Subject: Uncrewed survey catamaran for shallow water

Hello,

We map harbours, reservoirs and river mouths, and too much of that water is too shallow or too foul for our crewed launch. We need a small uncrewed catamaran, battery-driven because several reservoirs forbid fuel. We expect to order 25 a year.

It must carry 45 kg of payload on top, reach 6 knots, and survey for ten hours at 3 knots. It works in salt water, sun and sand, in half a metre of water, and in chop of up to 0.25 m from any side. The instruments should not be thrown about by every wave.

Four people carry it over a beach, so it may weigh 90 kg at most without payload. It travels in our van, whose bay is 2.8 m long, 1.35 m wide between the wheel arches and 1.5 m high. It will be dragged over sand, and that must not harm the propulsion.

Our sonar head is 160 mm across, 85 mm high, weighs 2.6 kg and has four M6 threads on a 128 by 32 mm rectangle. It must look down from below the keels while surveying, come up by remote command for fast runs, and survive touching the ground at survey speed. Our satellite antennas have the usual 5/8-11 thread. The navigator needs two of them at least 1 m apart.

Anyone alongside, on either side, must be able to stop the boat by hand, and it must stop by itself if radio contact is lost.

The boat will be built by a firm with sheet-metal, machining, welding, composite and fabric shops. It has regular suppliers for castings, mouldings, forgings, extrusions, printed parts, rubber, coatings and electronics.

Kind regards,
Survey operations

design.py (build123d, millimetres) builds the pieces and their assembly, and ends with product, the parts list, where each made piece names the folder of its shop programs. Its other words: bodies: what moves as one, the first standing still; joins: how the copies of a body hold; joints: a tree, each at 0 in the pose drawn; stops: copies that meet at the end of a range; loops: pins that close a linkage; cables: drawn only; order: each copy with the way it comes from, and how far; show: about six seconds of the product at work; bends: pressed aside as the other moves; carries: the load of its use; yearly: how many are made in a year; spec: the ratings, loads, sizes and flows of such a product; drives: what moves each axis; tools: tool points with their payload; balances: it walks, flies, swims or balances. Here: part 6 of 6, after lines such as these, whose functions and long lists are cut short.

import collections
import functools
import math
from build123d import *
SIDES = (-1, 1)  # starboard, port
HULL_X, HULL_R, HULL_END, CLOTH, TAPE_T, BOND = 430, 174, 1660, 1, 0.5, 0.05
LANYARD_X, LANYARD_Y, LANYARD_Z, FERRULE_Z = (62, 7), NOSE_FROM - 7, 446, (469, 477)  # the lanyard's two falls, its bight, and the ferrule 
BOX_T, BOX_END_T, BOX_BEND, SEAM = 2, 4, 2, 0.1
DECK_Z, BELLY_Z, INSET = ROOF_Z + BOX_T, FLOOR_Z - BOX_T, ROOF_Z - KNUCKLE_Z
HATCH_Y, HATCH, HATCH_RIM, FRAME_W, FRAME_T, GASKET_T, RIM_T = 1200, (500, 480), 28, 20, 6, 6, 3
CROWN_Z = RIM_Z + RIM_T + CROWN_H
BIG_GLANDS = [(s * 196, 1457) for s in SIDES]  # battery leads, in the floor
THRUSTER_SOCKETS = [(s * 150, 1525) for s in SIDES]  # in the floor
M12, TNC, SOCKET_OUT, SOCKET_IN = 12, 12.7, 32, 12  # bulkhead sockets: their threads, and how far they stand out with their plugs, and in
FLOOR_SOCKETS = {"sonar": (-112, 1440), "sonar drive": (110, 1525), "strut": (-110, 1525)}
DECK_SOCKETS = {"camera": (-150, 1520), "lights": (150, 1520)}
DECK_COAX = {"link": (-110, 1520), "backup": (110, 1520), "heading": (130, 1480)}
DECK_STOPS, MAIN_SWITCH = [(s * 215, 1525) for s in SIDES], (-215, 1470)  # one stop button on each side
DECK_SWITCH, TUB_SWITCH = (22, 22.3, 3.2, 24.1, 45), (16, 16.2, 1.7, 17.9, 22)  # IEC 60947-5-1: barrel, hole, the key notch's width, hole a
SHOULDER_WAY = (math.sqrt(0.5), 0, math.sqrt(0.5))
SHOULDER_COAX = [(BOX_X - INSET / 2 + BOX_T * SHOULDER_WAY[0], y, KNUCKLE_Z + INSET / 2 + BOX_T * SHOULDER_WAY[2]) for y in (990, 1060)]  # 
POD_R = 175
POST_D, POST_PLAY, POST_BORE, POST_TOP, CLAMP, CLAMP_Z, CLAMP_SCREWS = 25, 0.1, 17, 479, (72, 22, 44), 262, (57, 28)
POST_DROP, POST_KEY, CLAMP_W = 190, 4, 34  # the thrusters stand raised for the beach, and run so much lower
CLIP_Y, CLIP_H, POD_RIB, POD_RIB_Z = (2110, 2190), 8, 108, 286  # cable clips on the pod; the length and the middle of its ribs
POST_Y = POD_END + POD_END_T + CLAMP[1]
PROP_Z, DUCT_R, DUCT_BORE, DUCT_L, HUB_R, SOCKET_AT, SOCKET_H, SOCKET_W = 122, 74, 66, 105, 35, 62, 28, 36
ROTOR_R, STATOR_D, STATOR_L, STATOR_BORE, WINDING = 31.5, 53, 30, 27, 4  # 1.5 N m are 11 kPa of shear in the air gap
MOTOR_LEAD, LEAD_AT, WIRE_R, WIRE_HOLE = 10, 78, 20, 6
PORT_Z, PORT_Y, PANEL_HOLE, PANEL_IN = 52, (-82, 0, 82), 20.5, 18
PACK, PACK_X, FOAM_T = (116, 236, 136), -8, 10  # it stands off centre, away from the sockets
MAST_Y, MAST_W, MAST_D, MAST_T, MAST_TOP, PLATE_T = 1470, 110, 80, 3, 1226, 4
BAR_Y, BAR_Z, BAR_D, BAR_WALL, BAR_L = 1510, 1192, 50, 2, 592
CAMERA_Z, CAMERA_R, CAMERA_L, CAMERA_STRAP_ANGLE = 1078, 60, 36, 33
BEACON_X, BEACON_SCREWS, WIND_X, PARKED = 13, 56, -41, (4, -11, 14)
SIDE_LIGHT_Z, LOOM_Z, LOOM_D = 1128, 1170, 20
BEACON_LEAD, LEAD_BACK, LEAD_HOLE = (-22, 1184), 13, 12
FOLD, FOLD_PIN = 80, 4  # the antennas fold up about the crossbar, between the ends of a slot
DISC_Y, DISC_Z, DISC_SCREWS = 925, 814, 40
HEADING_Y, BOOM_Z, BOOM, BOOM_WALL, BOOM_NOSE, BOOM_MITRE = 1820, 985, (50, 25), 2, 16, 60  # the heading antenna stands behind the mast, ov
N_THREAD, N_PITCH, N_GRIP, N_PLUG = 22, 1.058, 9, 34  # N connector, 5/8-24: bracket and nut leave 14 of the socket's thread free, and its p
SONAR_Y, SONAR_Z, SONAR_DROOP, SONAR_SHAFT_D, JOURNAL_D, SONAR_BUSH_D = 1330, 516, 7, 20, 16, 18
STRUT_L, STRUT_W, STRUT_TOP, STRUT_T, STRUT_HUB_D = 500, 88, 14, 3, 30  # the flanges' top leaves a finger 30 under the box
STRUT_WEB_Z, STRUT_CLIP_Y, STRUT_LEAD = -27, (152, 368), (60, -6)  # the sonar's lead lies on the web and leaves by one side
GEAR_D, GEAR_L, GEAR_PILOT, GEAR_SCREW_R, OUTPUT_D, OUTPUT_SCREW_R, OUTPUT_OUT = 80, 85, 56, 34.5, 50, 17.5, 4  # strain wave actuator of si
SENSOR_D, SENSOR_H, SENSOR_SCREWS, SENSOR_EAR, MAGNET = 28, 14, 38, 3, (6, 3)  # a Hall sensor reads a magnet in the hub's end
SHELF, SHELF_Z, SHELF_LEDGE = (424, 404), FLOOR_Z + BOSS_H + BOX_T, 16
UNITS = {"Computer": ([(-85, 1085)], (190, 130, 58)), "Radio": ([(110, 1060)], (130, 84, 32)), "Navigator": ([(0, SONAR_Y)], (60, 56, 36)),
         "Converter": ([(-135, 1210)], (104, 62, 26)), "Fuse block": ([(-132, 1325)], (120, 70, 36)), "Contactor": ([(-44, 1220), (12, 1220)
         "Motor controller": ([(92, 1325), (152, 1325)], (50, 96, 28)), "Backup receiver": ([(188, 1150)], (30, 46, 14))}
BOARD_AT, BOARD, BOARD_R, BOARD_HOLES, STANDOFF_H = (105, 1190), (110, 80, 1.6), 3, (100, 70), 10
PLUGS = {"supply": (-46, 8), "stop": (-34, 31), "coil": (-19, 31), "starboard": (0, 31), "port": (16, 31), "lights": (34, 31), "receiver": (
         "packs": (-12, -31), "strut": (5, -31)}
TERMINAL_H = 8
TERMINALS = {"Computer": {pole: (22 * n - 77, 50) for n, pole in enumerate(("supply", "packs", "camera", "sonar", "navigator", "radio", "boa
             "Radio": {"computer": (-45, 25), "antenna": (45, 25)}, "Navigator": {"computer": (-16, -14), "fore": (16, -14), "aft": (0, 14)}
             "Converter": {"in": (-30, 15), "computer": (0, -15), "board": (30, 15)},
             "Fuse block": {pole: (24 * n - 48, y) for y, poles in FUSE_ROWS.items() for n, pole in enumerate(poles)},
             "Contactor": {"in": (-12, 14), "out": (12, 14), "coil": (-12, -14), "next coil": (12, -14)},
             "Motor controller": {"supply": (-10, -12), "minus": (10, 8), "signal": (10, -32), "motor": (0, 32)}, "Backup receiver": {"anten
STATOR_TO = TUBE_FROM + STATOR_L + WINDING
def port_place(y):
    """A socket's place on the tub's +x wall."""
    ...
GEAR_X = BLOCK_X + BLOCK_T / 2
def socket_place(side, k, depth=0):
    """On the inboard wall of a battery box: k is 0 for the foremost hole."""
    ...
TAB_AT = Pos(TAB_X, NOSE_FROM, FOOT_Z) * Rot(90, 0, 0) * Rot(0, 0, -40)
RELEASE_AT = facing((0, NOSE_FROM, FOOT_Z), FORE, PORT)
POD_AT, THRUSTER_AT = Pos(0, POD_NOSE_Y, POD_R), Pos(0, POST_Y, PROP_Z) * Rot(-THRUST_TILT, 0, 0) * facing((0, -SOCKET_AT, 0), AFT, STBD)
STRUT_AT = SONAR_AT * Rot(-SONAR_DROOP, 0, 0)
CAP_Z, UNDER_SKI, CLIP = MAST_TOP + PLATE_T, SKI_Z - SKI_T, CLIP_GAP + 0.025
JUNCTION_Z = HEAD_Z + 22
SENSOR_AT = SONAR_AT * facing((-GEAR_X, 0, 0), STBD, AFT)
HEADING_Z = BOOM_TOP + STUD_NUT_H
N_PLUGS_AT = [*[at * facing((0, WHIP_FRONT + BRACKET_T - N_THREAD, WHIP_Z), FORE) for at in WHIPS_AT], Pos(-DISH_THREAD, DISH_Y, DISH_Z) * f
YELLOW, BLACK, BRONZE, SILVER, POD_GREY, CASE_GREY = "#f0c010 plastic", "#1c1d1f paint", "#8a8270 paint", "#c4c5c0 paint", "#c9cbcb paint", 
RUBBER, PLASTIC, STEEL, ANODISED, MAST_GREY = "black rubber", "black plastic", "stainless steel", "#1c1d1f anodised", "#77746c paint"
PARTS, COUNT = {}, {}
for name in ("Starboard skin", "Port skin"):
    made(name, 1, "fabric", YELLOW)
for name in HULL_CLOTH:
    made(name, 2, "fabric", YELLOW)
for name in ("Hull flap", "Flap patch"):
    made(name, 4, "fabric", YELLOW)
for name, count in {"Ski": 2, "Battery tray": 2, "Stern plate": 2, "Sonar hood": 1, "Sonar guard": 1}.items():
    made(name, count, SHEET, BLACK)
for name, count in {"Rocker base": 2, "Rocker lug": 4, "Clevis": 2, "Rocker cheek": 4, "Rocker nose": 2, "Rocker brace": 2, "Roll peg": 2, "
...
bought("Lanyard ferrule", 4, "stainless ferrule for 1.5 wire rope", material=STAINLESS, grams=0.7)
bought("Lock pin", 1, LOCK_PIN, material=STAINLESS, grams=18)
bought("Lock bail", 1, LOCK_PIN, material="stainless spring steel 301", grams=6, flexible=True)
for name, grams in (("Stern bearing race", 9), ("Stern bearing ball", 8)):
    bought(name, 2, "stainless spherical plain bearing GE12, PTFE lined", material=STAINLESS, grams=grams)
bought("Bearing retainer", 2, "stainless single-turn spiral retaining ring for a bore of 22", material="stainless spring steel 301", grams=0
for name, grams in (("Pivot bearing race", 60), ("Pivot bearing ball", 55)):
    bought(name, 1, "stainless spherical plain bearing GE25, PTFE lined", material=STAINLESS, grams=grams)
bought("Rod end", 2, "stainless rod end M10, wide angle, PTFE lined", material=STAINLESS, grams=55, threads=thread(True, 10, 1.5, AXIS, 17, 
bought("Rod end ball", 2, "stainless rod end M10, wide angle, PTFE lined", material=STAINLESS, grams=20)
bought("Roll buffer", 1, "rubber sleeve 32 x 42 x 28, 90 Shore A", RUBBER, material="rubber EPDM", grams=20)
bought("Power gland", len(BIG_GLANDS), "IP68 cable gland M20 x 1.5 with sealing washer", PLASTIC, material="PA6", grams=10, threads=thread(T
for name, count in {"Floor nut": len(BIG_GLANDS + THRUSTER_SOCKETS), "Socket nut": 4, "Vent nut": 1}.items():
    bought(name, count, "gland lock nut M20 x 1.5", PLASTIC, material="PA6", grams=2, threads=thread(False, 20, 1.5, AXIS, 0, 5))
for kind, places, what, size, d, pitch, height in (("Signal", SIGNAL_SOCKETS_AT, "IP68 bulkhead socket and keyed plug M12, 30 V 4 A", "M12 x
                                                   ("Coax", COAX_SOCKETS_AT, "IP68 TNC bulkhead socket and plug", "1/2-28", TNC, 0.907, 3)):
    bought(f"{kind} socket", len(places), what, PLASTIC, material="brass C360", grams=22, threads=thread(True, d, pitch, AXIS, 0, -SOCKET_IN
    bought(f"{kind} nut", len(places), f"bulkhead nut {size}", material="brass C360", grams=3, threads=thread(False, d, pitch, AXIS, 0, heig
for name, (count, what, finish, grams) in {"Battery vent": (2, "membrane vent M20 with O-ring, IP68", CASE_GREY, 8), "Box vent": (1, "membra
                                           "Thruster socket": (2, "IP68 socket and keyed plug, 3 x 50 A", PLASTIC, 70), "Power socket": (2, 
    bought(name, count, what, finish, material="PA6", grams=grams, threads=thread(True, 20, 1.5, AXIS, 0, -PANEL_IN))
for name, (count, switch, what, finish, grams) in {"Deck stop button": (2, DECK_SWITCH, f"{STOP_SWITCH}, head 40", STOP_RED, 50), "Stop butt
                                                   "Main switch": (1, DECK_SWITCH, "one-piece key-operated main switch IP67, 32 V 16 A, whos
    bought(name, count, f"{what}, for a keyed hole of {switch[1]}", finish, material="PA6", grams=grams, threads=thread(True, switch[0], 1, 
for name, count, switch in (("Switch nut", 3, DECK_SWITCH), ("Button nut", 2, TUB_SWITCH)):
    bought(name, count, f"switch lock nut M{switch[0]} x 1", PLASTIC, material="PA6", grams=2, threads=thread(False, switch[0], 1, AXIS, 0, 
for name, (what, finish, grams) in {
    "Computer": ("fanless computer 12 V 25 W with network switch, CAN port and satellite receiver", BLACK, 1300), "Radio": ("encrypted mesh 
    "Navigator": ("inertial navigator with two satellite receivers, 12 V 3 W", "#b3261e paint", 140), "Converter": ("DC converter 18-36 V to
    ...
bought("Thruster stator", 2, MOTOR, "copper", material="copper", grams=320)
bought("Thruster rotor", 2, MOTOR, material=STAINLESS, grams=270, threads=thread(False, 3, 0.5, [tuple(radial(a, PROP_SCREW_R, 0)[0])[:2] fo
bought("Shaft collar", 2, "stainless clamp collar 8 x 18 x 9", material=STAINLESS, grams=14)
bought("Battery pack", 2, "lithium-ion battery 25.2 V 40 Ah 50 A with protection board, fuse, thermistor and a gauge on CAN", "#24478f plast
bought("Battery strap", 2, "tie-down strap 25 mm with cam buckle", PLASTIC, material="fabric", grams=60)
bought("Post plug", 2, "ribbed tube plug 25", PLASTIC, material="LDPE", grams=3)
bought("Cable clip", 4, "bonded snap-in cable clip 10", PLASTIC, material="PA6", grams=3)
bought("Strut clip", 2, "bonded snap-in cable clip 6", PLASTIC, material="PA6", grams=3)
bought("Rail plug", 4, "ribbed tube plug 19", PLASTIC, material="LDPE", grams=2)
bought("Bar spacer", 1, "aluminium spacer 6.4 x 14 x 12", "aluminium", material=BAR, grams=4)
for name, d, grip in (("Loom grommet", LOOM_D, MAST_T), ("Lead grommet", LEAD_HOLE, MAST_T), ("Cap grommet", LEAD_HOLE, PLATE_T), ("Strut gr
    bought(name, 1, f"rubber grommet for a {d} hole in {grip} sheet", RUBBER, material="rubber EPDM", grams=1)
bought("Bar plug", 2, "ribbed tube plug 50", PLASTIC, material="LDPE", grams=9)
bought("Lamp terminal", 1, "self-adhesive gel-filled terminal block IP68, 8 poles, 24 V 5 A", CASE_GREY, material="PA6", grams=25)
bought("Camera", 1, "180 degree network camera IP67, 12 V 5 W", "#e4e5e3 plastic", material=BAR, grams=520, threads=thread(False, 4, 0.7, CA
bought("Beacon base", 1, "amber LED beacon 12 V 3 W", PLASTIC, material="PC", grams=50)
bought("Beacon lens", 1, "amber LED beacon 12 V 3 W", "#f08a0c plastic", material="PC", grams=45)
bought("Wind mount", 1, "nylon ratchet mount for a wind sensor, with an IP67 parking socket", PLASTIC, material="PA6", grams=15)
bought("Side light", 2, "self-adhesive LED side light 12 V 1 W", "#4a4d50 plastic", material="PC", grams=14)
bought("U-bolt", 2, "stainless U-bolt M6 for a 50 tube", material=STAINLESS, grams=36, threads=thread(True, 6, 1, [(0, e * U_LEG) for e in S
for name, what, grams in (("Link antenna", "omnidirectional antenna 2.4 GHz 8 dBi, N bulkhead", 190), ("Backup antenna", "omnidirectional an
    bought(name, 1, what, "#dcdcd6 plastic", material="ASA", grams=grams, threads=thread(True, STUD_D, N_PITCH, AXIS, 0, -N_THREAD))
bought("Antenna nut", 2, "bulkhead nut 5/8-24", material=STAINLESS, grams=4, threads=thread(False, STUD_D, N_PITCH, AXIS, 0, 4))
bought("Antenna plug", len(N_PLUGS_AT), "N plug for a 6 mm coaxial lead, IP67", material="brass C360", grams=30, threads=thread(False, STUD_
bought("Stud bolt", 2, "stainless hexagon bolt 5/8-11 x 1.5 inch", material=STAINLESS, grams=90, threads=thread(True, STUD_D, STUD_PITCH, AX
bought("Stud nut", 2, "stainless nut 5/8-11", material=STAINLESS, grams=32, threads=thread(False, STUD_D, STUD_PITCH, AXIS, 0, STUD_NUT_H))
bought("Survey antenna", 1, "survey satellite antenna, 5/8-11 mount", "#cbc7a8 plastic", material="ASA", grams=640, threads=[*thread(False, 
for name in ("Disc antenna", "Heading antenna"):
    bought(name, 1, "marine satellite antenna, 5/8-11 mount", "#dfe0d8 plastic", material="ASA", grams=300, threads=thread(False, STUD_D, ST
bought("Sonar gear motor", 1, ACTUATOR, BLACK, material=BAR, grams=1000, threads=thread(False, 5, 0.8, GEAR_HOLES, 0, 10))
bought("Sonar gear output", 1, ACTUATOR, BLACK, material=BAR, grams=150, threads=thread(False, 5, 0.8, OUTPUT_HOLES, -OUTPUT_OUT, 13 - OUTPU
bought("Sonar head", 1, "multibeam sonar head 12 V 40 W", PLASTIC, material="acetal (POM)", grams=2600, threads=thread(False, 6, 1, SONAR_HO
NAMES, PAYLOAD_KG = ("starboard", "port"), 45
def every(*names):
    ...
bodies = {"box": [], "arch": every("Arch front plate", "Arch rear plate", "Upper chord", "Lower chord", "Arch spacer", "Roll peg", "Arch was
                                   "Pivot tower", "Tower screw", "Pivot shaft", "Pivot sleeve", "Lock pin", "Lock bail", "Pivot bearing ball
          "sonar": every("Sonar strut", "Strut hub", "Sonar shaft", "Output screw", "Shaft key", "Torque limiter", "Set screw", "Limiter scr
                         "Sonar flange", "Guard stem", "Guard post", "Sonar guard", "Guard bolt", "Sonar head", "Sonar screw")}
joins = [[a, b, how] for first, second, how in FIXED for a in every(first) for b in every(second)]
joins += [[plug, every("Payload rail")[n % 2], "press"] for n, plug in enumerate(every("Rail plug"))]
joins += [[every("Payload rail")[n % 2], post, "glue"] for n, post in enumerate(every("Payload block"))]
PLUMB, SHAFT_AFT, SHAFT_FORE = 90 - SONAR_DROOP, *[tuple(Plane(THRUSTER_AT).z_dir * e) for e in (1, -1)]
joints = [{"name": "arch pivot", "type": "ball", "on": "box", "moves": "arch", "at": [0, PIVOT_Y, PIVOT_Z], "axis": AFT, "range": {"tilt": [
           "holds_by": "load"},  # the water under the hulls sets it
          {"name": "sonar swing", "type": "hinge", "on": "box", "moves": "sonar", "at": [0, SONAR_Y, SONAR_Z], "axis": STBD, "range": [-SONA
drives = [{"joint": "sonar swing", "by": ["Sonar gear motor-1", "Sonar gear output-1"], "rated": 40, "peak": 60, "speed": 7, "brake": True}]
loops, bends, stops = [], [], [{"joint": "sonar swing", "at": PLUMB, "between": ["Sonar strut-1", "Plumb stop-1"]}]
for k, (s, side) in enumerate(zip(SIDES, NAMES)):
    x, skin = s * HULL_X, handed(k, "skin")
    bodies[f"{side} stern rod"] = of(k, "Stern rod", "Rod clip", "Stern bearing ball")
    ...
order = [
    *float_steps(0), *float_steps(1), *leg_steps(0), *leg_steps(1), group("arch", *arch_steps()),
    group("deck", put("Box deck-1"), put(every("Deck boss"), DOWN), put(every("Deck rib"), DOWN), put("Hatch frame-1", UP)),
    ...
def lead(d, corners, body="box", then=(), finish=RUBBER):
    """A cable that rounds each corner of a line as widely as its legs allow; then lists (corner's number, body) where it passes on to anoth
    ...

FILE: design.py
def terminal(name, pole, k=0):
    (x, y), (dx, dy) = UNITS[name][0][k], TERMINALS[name][pole]
    return x + dx, y + dy, SHELF_Z + UNITS[name][1][2] + TERMINAL_H


def plug(name):
    return BOARD_AT[0] + PLUGS[name][0], BOARD_AT[1] + PLUGS[name][1], SHELF_Z - BOX_T + STANDOFF_H + BOARD[2]


def down_to(end, z):
    return [(end[0], end[1], z), end]


def jumper(d, start, end, z, finish=RUBBER):
    return lead(d, [*down_to(start, z)[::-1], *down_to(end, z)], finish=finish)


def on(place, x, y, z):
    return tuple((place * Pos(x, y, z)).position)


def to_socket(spot, above=45):
    """The last corners of a lead that is plugged in on the deck."""
    return down_to((*spot, DECK_Z + SOCKET_OUT), DECK_Z + SOCKET_OUT + above)


def from_stern(d, start, end, z):
    """Inside the box, from something in its after part to a terminal."""
    return lead(d, [*down_to(start, z)[::-1], (start[0], CROSSING_Y, z), *down_to(end, z)])


def on_shoulder(k, *depths):
    return [tuple(Vector(SHOULDER_COAX[k]) + Vector(SHOULDER_WAY) * depth) for depth in depths]


def from_shoulder(d, k, end):
    corners = on_shoulder(k, -SOCKET_IN, -45)
    return lead(d, [*corners, *down_to(end, corners[1][2])])


# Rails; the packs give 25.2 V, and 29.4 V when full
#   25.2 V, 22 A (28 A peak, the controller's limit) on each side: pack, socket, 2 x 4 mm2 lead, 40 A fuse, contactor, 60 V 40 A motor controller, and back to the minus bus.
#     No diode lies in it, so braking current returns to the pack, which is charged through that socket. 3 x 4 mm2 run through a 50 A socket to the thruster, which needs no encoder
#   25.2 V, 2.4 A from behind the port contactor, through a 5 A fuse: the sonar's actuator with its driver, encoder and brake; the brake closes when the supply is cut
#   25.2 V, 4.5 A from both packs, through a diode each, a 10 A fuse and the main switch: the converter
#   12 V, 12.5 A from the converter: computer (25 W), and on its ports radio (8 W), navigator (3 W), camera (5 W) and sonar (40 W)
#   12 V, 1.1 A to the control board, which parts it over three fuses: 1 A for the stop loop with both contactors' coils (0.5 A), 0.5 A for the regulator, and 1 A for the lights (0.45 A).
#     The lights are switched on the high side and limited to 0.75 A, so the mast is dead while they are off, and a short there puts out nothing else
#   5 V, 0.15 A from the board's regulator: its controller and the backup receiver; it pulses both motor controllers and the sonar's actuator. The strut's angle sensor has a small regulator of its own
#   Packs: each reports volts, amps, charge and temperature on CAN, through two signal cores of its lead, to the computer; the board also reads both voltages, from taps on the fuse block.
#     The boat warns and turns home at 30 % or 24.5 V, holds half power from 22.4 V or 55 C, and stops that side's thruster at 21.7 V, which keeps computer, lights and radios alive
#   Sonar: the survey takes the head's angle from the strut's sensor. Where this differs from the actuator's encoder the limiter has tripped, and the actuator follows the strut until it drops in again
#   A red cable is one core; the others carry plus and minus, or all of their signals, in one sheath, and unplug at the box
#   Stop: the two buttons on the deck, the one on the port battery box (through that pack's signal cores) and the board's radio-held transistor lie in series with both coils, and so cut all three drives
#   Heading comes from the survey antenna and the heading antenna; the disc antenna serves the computer's own receiver
RED, GOLD, JUNCTION_UNDER, CHANNEL_Y, CROSSING_Y = "#a32020 plastic", "#a8893a plastic", JUNCTION_Z - 7, MAST_Y + 22, 1400  # leads cross the box ahead of the keelsons' rise
UNDER_DECK, UNDER_SWITCH, OVER_FLOOR, UNDER_FLOOR = DECK_Z - SOCKET_IN, DECK_Z - DECK_SWITCH[4], BELLY_Z + SOCKET_IN, BELLY_Z - SOCKET_OUT
SONAR_PLUG, DRIVE_PLUG, STRUT_PLUG = FLOOR_SOCKETS.values()
plug_leads = [[on(at, 0, 0, N_PLUG - N_GRIP + run) for run in (0, 22)] for at in N_PLUGS_AT]
stop_poles = [[(x + e * 5, y, UNDER_SWITCH) for e in SIDES] for x, y in DECK_STOPS]
cables = [
    jumper(5, terminal("Fuse block", "converter"), terminal("Converter", "in"), 655),
    jumper(5, terminal("Converter", "computer"), terminal("Computer", "supply"), 672),
    jumper(4, terminal("Converter", "board"), plug("supply"), 672),
    from_stern(5, (*MAIN_SWITCH, UNDER_SWITCH), terminal("Fuse block", "main switch"), 660),
    from_stern(3, stop_poles[1][1], plug("stop"), 650),
    lead(3, [*down_to(stop_poles[1][0], 666)[::-1], (stop_poles[1][0][0], CROSSING_Y, 666), (stop_poles[0][1][0] + 30, CROSSING_Y, 666), *down_to(stop_poles[0][1], 666)]),
    from_stern(3, stop_poles[0][0], terminal("Fuse block", "stop"), 650),
    jumper(3, terminal("Fuse block", "data"), terminal("Computer", "packs"), 684),
    jumper(3, terminal("Fuse block", "sense"), plug("packs"), 690),
    jumper(3, plug("coil"), terminal("Contactor", "coil", 1), 660),
    jumper(3, terminal("Contactor", "next coil", 1), terminal("Contactor", "coil"), 654),
    jumper(4, terminal("Contactor", "out", 1), terminal("Fuse block", "switched"), 662, RED),
    jumper(3, terminal("Backup receiver", "board"), plug("receiver"), 632),
    jumper(3, terminal("Computer", "board"), plug("computer"), 666),
    jumper(4, terminal("Computer", "radio"), terminal("Radio", "computer"), 674),
    jumper(4, terminal("Computer", "navigator"), terminal("Navigator", "computer"), 696),
    from_stern(6, (*SONAR_PLUG, OVER_FLOOR), terminal("Computer", "sonar"), 712),
    from_stern(4, (DRIVE_PLUG[0] - 2, DRIVE_PLUG[1], OVER_FLOOR), terminal("Fuse block", "sonar drive"), 684),
    from_stern(3, (DRIVE_PLUG[0] + 2, DRIVE_PLUG[1], OVER_FLOOR), plug("sonar drive"), 696),
    from_stern(3, (*STRUT_PLUG, OVER_FLOOR), plug("strut"), 678),
    from_stern(6, (*DECK_SOCKETS["camera"], UNDER_DECK), terminal("Computer", "camera"), 706),
    from_stern(6, (*DECK_SOCKETS["lights"], UNDER_DECK), plug("lights"), 680),
    from_stern(6, (*DECK_COAX["link"], UNDER_DECK), terminal("Radio", "antenna"), 698),
    from_stern(6, (*DECK_COAX["backup"], UNDER_DECK), terminal("Backup receiver", "antenna"), 706),
    from_stern(4, (*DECK_COAX["heading"], UNDER_DECK), terminal("Navigator", "aft"), 670),
    from_shoulder(6, 0, terminal("Navigator", "fore")),
    from_shoulder(4, 1, terminal("Computer", "antenna")),
    lead(6, [*[on(STRUT_AT, 0, y, z) for y, z in ((STRUT_L + PLATE_T - 22, 0), (STRUT_L - 45, 0), (STRUT_CLIP_Y[1] + 45, STRUT_WEB_Z + CLIP_H), (STRUT_CLIP_Y[0] - 40, STRUT_WEB_Z + CLIP_H), STRUT_LEAD)],
             on(STRUT_AT, SONAR_PLUG[0], *STRUT_LEAD), (SONAR_PLUG[0], 1385, 440), *down_to((*SONAR_PLUG, UNDER_FLOOR), 440)], "sonar", [(6, "box")]),
    lead(5, [*[(GEAR_X + GEAR_L - 25, SONAR_Y + GEAR_D / 2 + run, SONAR_Z) for run in (14, 50)], (DRIVE_PLUG[0], 1470, 490), *down_to((*DRIVE_PLUG, UNDER_FLOOR), 490)]),
    lead(4, [*[on(SENSOR_AT, SENSOR_D / 2 + run, 0, SENSOR_H / 2) for run in (8, 40)], (-132, 1430, 500), (STRUT_PLUG[0], 1490, 490), *down_to((*STRUT_PLUG, UNDER_FLOOR), 490)]),
    lead(6, [*plug_leads[0], (-172, 1392, 1302), (-192, 1452, 1302), (-190, 1452, 1170), (-133, 1470, 1041), (-62, 1490, 912), (-62, 1510, 860), *to_socket(DECK_COAX["link"], 30)], "starboard antenna", [(4, "box")]),
    lead(6, [*plug_leads[1], (179, 1410, 1150), (130, 1460, 1075), (66, 1520, 1045), (66, 1520, 860), *to_socket(DECK_COAX["backup"], 30)], "port antenna", [(2, "box")], GOLD),
    lead(6, [(0, MAST_Y, CAMERA_Z), (0, BAR_Y, CAMERA_Z), (-30, BAR_Y, 1030), (-30, BAR_Y, 830), (-30, 1572, 810), (-150, 1572, 810), *to_socket(DECK_SOCKETS["camera"], 36)]),
    lead(6, [(0, 1446, JUNCTION_UNDER), (0, 1446, LOOM_Z), (0, CHANNEL_Y, LOOM_Z), (0, CHANNEL_Y, 1120), (30, BAR_Y, 1080), (30, BAR_Y, 830), (30, 1572, 810), (150, 1572, 810), *to_socket(DECK_SOCKETS["lights"], 36)]),

    *[lead(2.5, [(x, 1458, JUNCTION_UNDER), (x, 1458, BEACON_LEAD[1]), (x, MAST_Y + LEAD_BACK, BEACON_LEAD[1]), (x, MAST_Y + LEAD_BACK, top), *down_to(end, top)])  # the beacon; a spare lead, parked on the wind mount
      for x, top, end in ((BEACON_LEAD[0] + 1.5, 1276, (BEACON_X - 8, BAR_Y - 27, CAP_Z + 4)), (BEACON_LEAD[0] - 1.5, 1256, on(Pos(WIND_X, BAR_Y, CAP_Z), *PARKED)))],
    *[lead(2.5, [(s * 5, 1456, JUNCTION_UNDER), (s * 5, 1456, LOOM_Z), (s * 5, 1486, LOOM_Z), (s * 22, BAR_Y, SIDE_LIGHT_Z), (s * (MAST_W / 2 - 5), BAR_Y, SIDE_LIGHT_Z)]) for s in SIDES],
    lead(6, [plug_leads[2][0], (-52, 740, 865), (-95, 746, 830), (-82, 746, 786), (20, 746, 754), (80, 770, 751), (160, 900, 757), (236, 940, 757), (292, 975, 790), *on_shoulder(0, 56, SOCKET_OUT)]),
    lead(4, [(30, DISC_Y, DISC_Z), (30, DISC_Y, 786), (90, 925, 783), (170, 935, 762), (232, 960, 768), (262, 1030, 762), (300, 1050, 780), *on_shoulder(1, 50, SOCKET_OUT)]),
    lead(4, [(30, HEADING_Y, HEADING_Z), (30, HEADING_Y, BOOM_Z), (30, 1580, BOOM_Z), (40, 1575, 930), (40, 1575, 850), (130, 1560, 830), *to_socket(DECK_COAX["heading"])]),
]
PACK_GAP = port_place(0)[0][0] - PACK_X - PACK[0] / 2
for k, (s, side) in enumerate(zip(SIDES, NAMES)):
    x, hull, socket = s * HULL_X, f"{side} hull", Pos(s * HULL_X, 0, 0) * socket_place(s, 2)
    (battery_x, battery_y), outlet, pod_top, bight = BIG_GLANDS[k], THRUSTER_SOCKETS[k], 2 * POD_R + CLIP_H, POST_TOP + 60
    motor = [on(Pos(x, 0, 0) * THRUSTER_AT, 0, r, LEAD_AT) for r in (3 * DUCT_R, WIRE_R)]
    cables += [
        *[lead(d, [on(Pos(0, fan * y, fan * z) * socket, 0, 0, -depth) for fan, depth in ((3, PACK_GAP), (1, PANEL_IN))], hull, finish=finish)  # plus, minus, and the signal cores
          for d, y, z, finish in ((5, 0, 4, RED), (5, 0, -4, RUBBER), (3, 6, 0, CASE_GREY))],
        lead(10, [on(socket, 0, 0, 34), on(socket, 0, 0, 69), (s * 262, battery_y, 296), (battery_x, battery_y, 296), (battery_x, battery_y, 675 + 18 * k), (battery_x, CROSSING_Y, 675 + 18 * k),
                  *down_to(terminal("Fuse block", f"{side} pack"), 675 + 18 * k)], hull, [(3, "box")]),
        jumper(7, terminal("Fuse block", side), terminal("Contactor", "in", k), 670 + 10 * k, RED),
        jumper(7, terminal("Contactor", "out", k), terminal("Motor controller", "supply", k), 674 + 10 * k, RED),
        jumper(7, terminal("Motor controller", "minus", k), terminal("Fuse block", f"{side} minus"), 702 + 10 * k),
        jumper(3, plug(side), terminal("Motor controller", "signal", k), 640),
        from_stern(MOTOR_LEAD, (*outlet, BELLY_Z + PANEL_IN), terminal("Motor controller", "motor", k), 660),
        lead(MOTOR_LEAD, [(*outlet, BELLY_Z - 34), (*outlet, 480), (s * 280, 1580, 414), (s * 284, 1760, 350), (s * 320, 1940, 350), (x, CLIP_Y[0] - 110, pod_top), (x, POST_Y - 90, pod_top),
                          (x, POST_Y - 90, bight), (x, motor[0][1], bight), *motor], "box", [(3, f"{side} pod"), (8, f"{side} thruster")]),
        lead(5, [on(Pos(x, 0, 0) * THRUSTER_AT, 0, WIRE_R, z) for z in (LEAD_AT, STATOR_TO + WINDING)], f"{side} thruster"),
        lead(1.5, [on(Pos(x, 0, 0) * TAB_AT, 17, 0, 1), *[(x + LANYARD_X[n], LANYARD_Y, z) for n, z in ((0, 494), (0, LANYARD_Z), (1, LANYARD_Z))], on(Pos(x, 0, 0) * RELEASE_AT, 7, -18, 7)],
             f"{side} rocker", finish=STEEL),
    ]
button_at, socket = (Pos(HULL_X, 0, 0) * socket_place(1, n) for n in (1, 2))
cables += [lead(3, [on(button_at, 0, 0, -TUB_SWITCH[4]), on(button_at, 0, 0, -34), *[on(Pos(0, -7, 0) * socket, 0, 0, -depth) for depth in (34, PANEL_IN)]], "port hull")]


def under_way(turns):
    return {f"{side} propeller": s * 360 * turns for s, side in zip(SIDES, NAMES)}


def wave(lift):
    """A wave under one bow: the arch rolls, the hulls pitch against each other, the rockers give and the pods follow the water."""
    return {"arch pivot.turn": 11 * lift, **{f"{side} {joint}": value for s, side in zip(SIDES, NAMES) for joint, value in (("rocker", 4 * max(0, -s * lift)), ("pod", 11 * s * lift))}}


product = {
    "name": "Wave-adaptive survey catamaran", "yearly": 25, "pieces": PARTS, "bodies": bodies, "joins": joins, "joints": joints, "stops": stops, "loops": loops, "bends": bends, "drives": drives,
    "cables": cables, "order": order,
    "balances": True,  # it floats
    "tools": [{"on": "Lid crown-1", "at": [0, HATCH_Y, CROWN_Z], "payload_kg": PAYLOAD_KG}],
    "carries": [{"on": every("Payload rail"), "newtons": 10 * PAYLOAD_KG}],
    "spec": {"size": [1210, 2500, None], "grams": 69000,
             "volts": 25, "loads": [*[{"on": duct, "newtons": 150, "way": SHAFT_FORE} for duct in every("Duct")], {"joint": "sonar swing", "newton_metres": 60}]},
    "show": [{"move": {"starboard antenna fold": FOLD, "port antenna fold": FOLD, **{f"{side} thruster depth": POST_DROP for side in NAMES}}, "seconds": 0.8},
             {"light": True, "move": {"sonar swing": PLUMB, **under_way(2)}, "seconds": 1.4},
             {"move": {**wave(1), **under_way(5)}, "seconds": 1.1}, {"move": {**wave(-1), **under_way(9)}, "seconds": 1.6}, {"move": {**wave(0), **under_way(12)}, "seconds": 1.1}],
}
